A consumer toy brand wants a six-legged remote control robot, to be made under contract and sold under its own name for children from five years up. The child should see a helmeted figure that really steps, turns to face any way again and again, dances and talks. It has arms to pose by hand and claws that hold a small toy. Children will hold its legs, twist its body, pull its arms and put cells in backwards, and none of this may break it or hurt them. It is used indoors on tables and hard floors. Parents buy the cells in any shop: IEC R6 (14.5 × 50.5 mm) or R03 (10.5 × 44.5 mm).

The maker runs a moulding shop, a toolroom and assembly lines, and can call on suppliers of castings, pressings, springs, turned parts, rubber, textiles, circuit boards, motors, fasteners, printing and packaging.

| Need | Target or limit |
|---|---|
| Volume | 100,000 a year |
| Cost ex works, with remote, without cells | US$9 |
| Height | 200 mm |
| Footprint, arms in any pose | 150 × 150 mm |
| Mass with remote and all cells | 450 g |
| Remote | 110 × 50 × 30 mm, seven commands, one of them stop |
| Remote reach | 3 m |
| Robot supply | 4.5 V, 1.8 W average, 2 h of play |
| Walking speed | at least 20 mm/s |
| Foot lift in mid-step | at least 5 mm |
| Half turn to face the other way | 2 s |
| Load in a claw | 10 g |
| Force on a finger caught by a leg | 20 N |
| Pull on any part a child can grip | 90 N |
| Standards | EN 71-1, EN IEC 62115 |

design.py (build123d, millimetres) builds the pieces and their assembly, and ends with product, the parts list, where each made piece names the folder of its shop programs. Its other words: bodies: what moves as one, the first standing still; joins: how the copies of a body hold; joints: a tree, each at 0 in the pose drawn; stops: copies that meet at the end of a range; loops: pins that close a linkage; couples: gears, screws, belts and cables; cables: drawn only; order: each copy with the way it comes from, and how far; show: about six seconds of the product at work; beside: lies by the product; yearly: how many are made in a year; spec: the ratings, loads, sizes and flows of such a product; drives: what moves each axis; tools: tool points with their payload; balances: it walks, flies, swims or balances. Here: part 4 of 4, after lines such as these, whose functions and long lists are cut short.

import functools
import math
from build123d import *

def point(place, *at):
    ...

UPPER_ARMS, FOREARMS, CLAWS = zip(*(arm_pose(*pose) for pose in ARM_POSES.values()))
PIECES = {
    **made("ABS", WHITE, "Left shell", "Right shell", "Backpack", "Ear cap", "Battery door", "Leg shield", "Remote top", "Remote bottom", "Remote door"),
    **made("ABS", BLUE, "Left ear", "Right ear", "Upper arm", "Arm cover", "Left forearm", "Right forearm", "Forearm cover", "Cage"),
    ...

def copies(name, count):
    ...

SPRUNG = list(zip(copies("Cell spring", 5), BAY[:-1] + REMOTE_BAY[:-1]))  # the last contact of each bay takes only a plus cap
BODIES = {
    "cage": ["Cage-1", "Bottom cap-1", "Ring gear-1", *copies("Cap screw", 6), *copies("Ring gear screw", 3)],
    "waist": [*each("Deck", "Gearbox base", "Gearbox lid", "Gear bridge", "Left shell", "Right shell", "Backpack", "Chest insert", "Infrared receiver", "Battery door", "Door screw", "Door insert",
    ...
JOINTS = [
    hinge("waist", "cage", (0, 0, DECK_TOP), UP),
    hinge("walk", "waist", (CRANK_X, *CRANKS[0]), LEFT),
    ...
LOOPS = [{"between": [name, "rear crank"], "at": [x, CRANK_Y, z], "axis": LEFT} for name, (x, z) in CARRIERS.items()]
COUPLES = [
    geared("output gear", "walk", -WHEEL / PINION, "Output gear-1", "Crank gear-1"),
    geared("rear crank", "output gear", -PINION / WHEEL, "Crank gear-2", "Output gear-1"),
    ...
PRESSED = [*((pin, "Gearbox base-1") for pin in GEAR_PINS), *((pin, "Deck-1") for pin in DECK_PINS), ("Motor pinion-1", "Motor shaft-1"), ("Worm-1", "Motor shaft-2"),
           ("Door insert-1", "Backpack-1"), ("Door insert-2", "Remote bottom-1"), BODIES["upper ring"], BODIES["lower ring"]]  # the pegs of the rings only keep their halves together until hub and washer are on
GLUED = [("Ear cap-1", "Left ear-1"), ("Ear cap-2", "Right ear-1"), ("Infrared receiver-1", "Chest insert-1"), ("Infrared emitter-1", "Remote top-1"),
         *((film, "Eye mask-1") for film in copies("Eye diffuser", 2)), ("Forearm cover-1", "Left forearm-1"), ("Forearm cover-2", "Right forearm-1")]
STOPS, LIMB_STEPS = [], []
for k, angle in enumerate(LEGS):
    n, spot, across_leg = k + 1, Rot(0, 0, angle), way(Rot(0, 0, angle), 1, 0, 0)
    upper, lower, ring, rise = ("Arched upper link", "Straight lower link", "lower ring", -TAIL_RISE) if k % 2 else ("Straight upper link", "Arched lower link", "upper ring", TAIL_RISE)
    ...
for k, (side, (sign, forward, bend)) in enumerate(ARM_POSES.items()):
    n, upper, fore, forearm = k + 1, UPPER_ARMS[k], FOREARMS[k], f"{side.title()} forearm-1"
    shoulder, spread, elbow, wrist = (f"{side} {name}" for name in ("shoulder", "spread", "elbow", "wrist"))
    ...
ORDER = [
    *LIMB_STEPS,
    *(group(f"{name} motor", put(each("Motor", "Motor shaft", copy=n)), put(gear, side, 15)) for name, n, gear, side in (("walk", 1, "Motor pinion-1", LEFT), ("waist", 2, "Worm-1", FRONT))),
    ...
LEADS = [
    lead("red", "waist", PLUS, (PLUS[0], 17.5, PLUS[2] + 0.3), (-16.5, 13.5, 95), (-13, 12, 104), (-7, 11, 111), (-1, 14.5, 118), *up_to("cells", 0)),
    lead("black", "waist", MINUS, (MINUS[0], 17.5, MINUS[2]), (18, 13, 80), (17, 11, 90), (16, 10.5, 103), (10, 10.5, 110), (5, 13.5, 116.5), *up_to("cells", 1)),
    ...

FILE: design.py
product = {
    "name": "Six-legged remote control toy robot",
    "yearly": 100000,
    "pieces": PIECES,
    "bodies": BODIES,
    "joints": JOINTS,
    "loops": LOOPS,
    "couples": COUPLES,
    "stops": STOPS,
    "joins": [*([*pair, how] for how, pairs in (("press", PRESSED), ("glue", GLUED), ("solder", SPRUNG)) for pair in pairs), *(["Keypad-1", pill, "overmould"] for pill in copies("Carbon pill", 7))],
    "drives": [{"joint": "walk", "by": ["Motor-1", "Motor shaft-1"], "rated": 0.05, "peak": 0.07, "speed": 660},  # 81:1; the clutch limits the peak
               {"joint": "waist", "by": ["Motor-2", "Motor shaft-2"], "rated": 0.1, "peak": 0.12, "speed": 140}],  # 384:1; the greased clutch limits the peak
    "tools": [{"on": f"Claw-{k + 1}", "at": point(place, 0, 0, 0), "payload_kg": 0.01} for k, place in enumerate(CLAWS)],  # a small toy hung in a claw
    "balances": True,
    "beside": ["Remote bottom-1"],
    # Robot: one rail of 4.5 V and 1.1 A from three AA cells, by the "cells" leads, the slide switch ("switch" leads; it is the only hard stop) and a resettable fuse.
    # Walking and waist motors: a bridge of four MOSFETs each, 0.25 A walking, 0.45 A at rated torque, 0.6 A while a clutch slips and 1 A stalled, by the "motors" leads. The controller starts
    # one motor after the other, reads each bridge's shunt and cuts it off after 1 s over 0.55 A; behind that, each motor has a resettable fuse of 0.5 A.
    # Receiver: an input of the controller, by the "receiver" leads. Eyes: two MOSFETs, 20 mA each, by the "eyes" leads. Speaker: a transistor on the voice chip's output, 0.13 A, by the "speaker" leads.
    # Remote: one rail of 3 V and 60 mA from two AAA cells, through a resettable fuse; its stop key makes the controller switch both bridges off.
    "cables": LEADS,
    "order": ORDER,
    "show": [{"light": True, "seconds": 0.5},
             {"move": {"walk": 1080}, "seconds": 2.4, "steady": True},
             {"move": {"left shoulder": 25, "right shoulder": 12, "left elbow": -20, "right elbow": -10, "left spread": 15, "right spread": 15, "left wrist": 90, "right wrist": -90}, "seconds": 1},
             {"move": {"waist": 360, "walk": 1800}, "seconds": 2.6, "steady": True}],
    "spec": {"grams": 376, "size": [None, None, 180], "volts": 4.5, "watts": 1.8, "run_hours": 2},
}
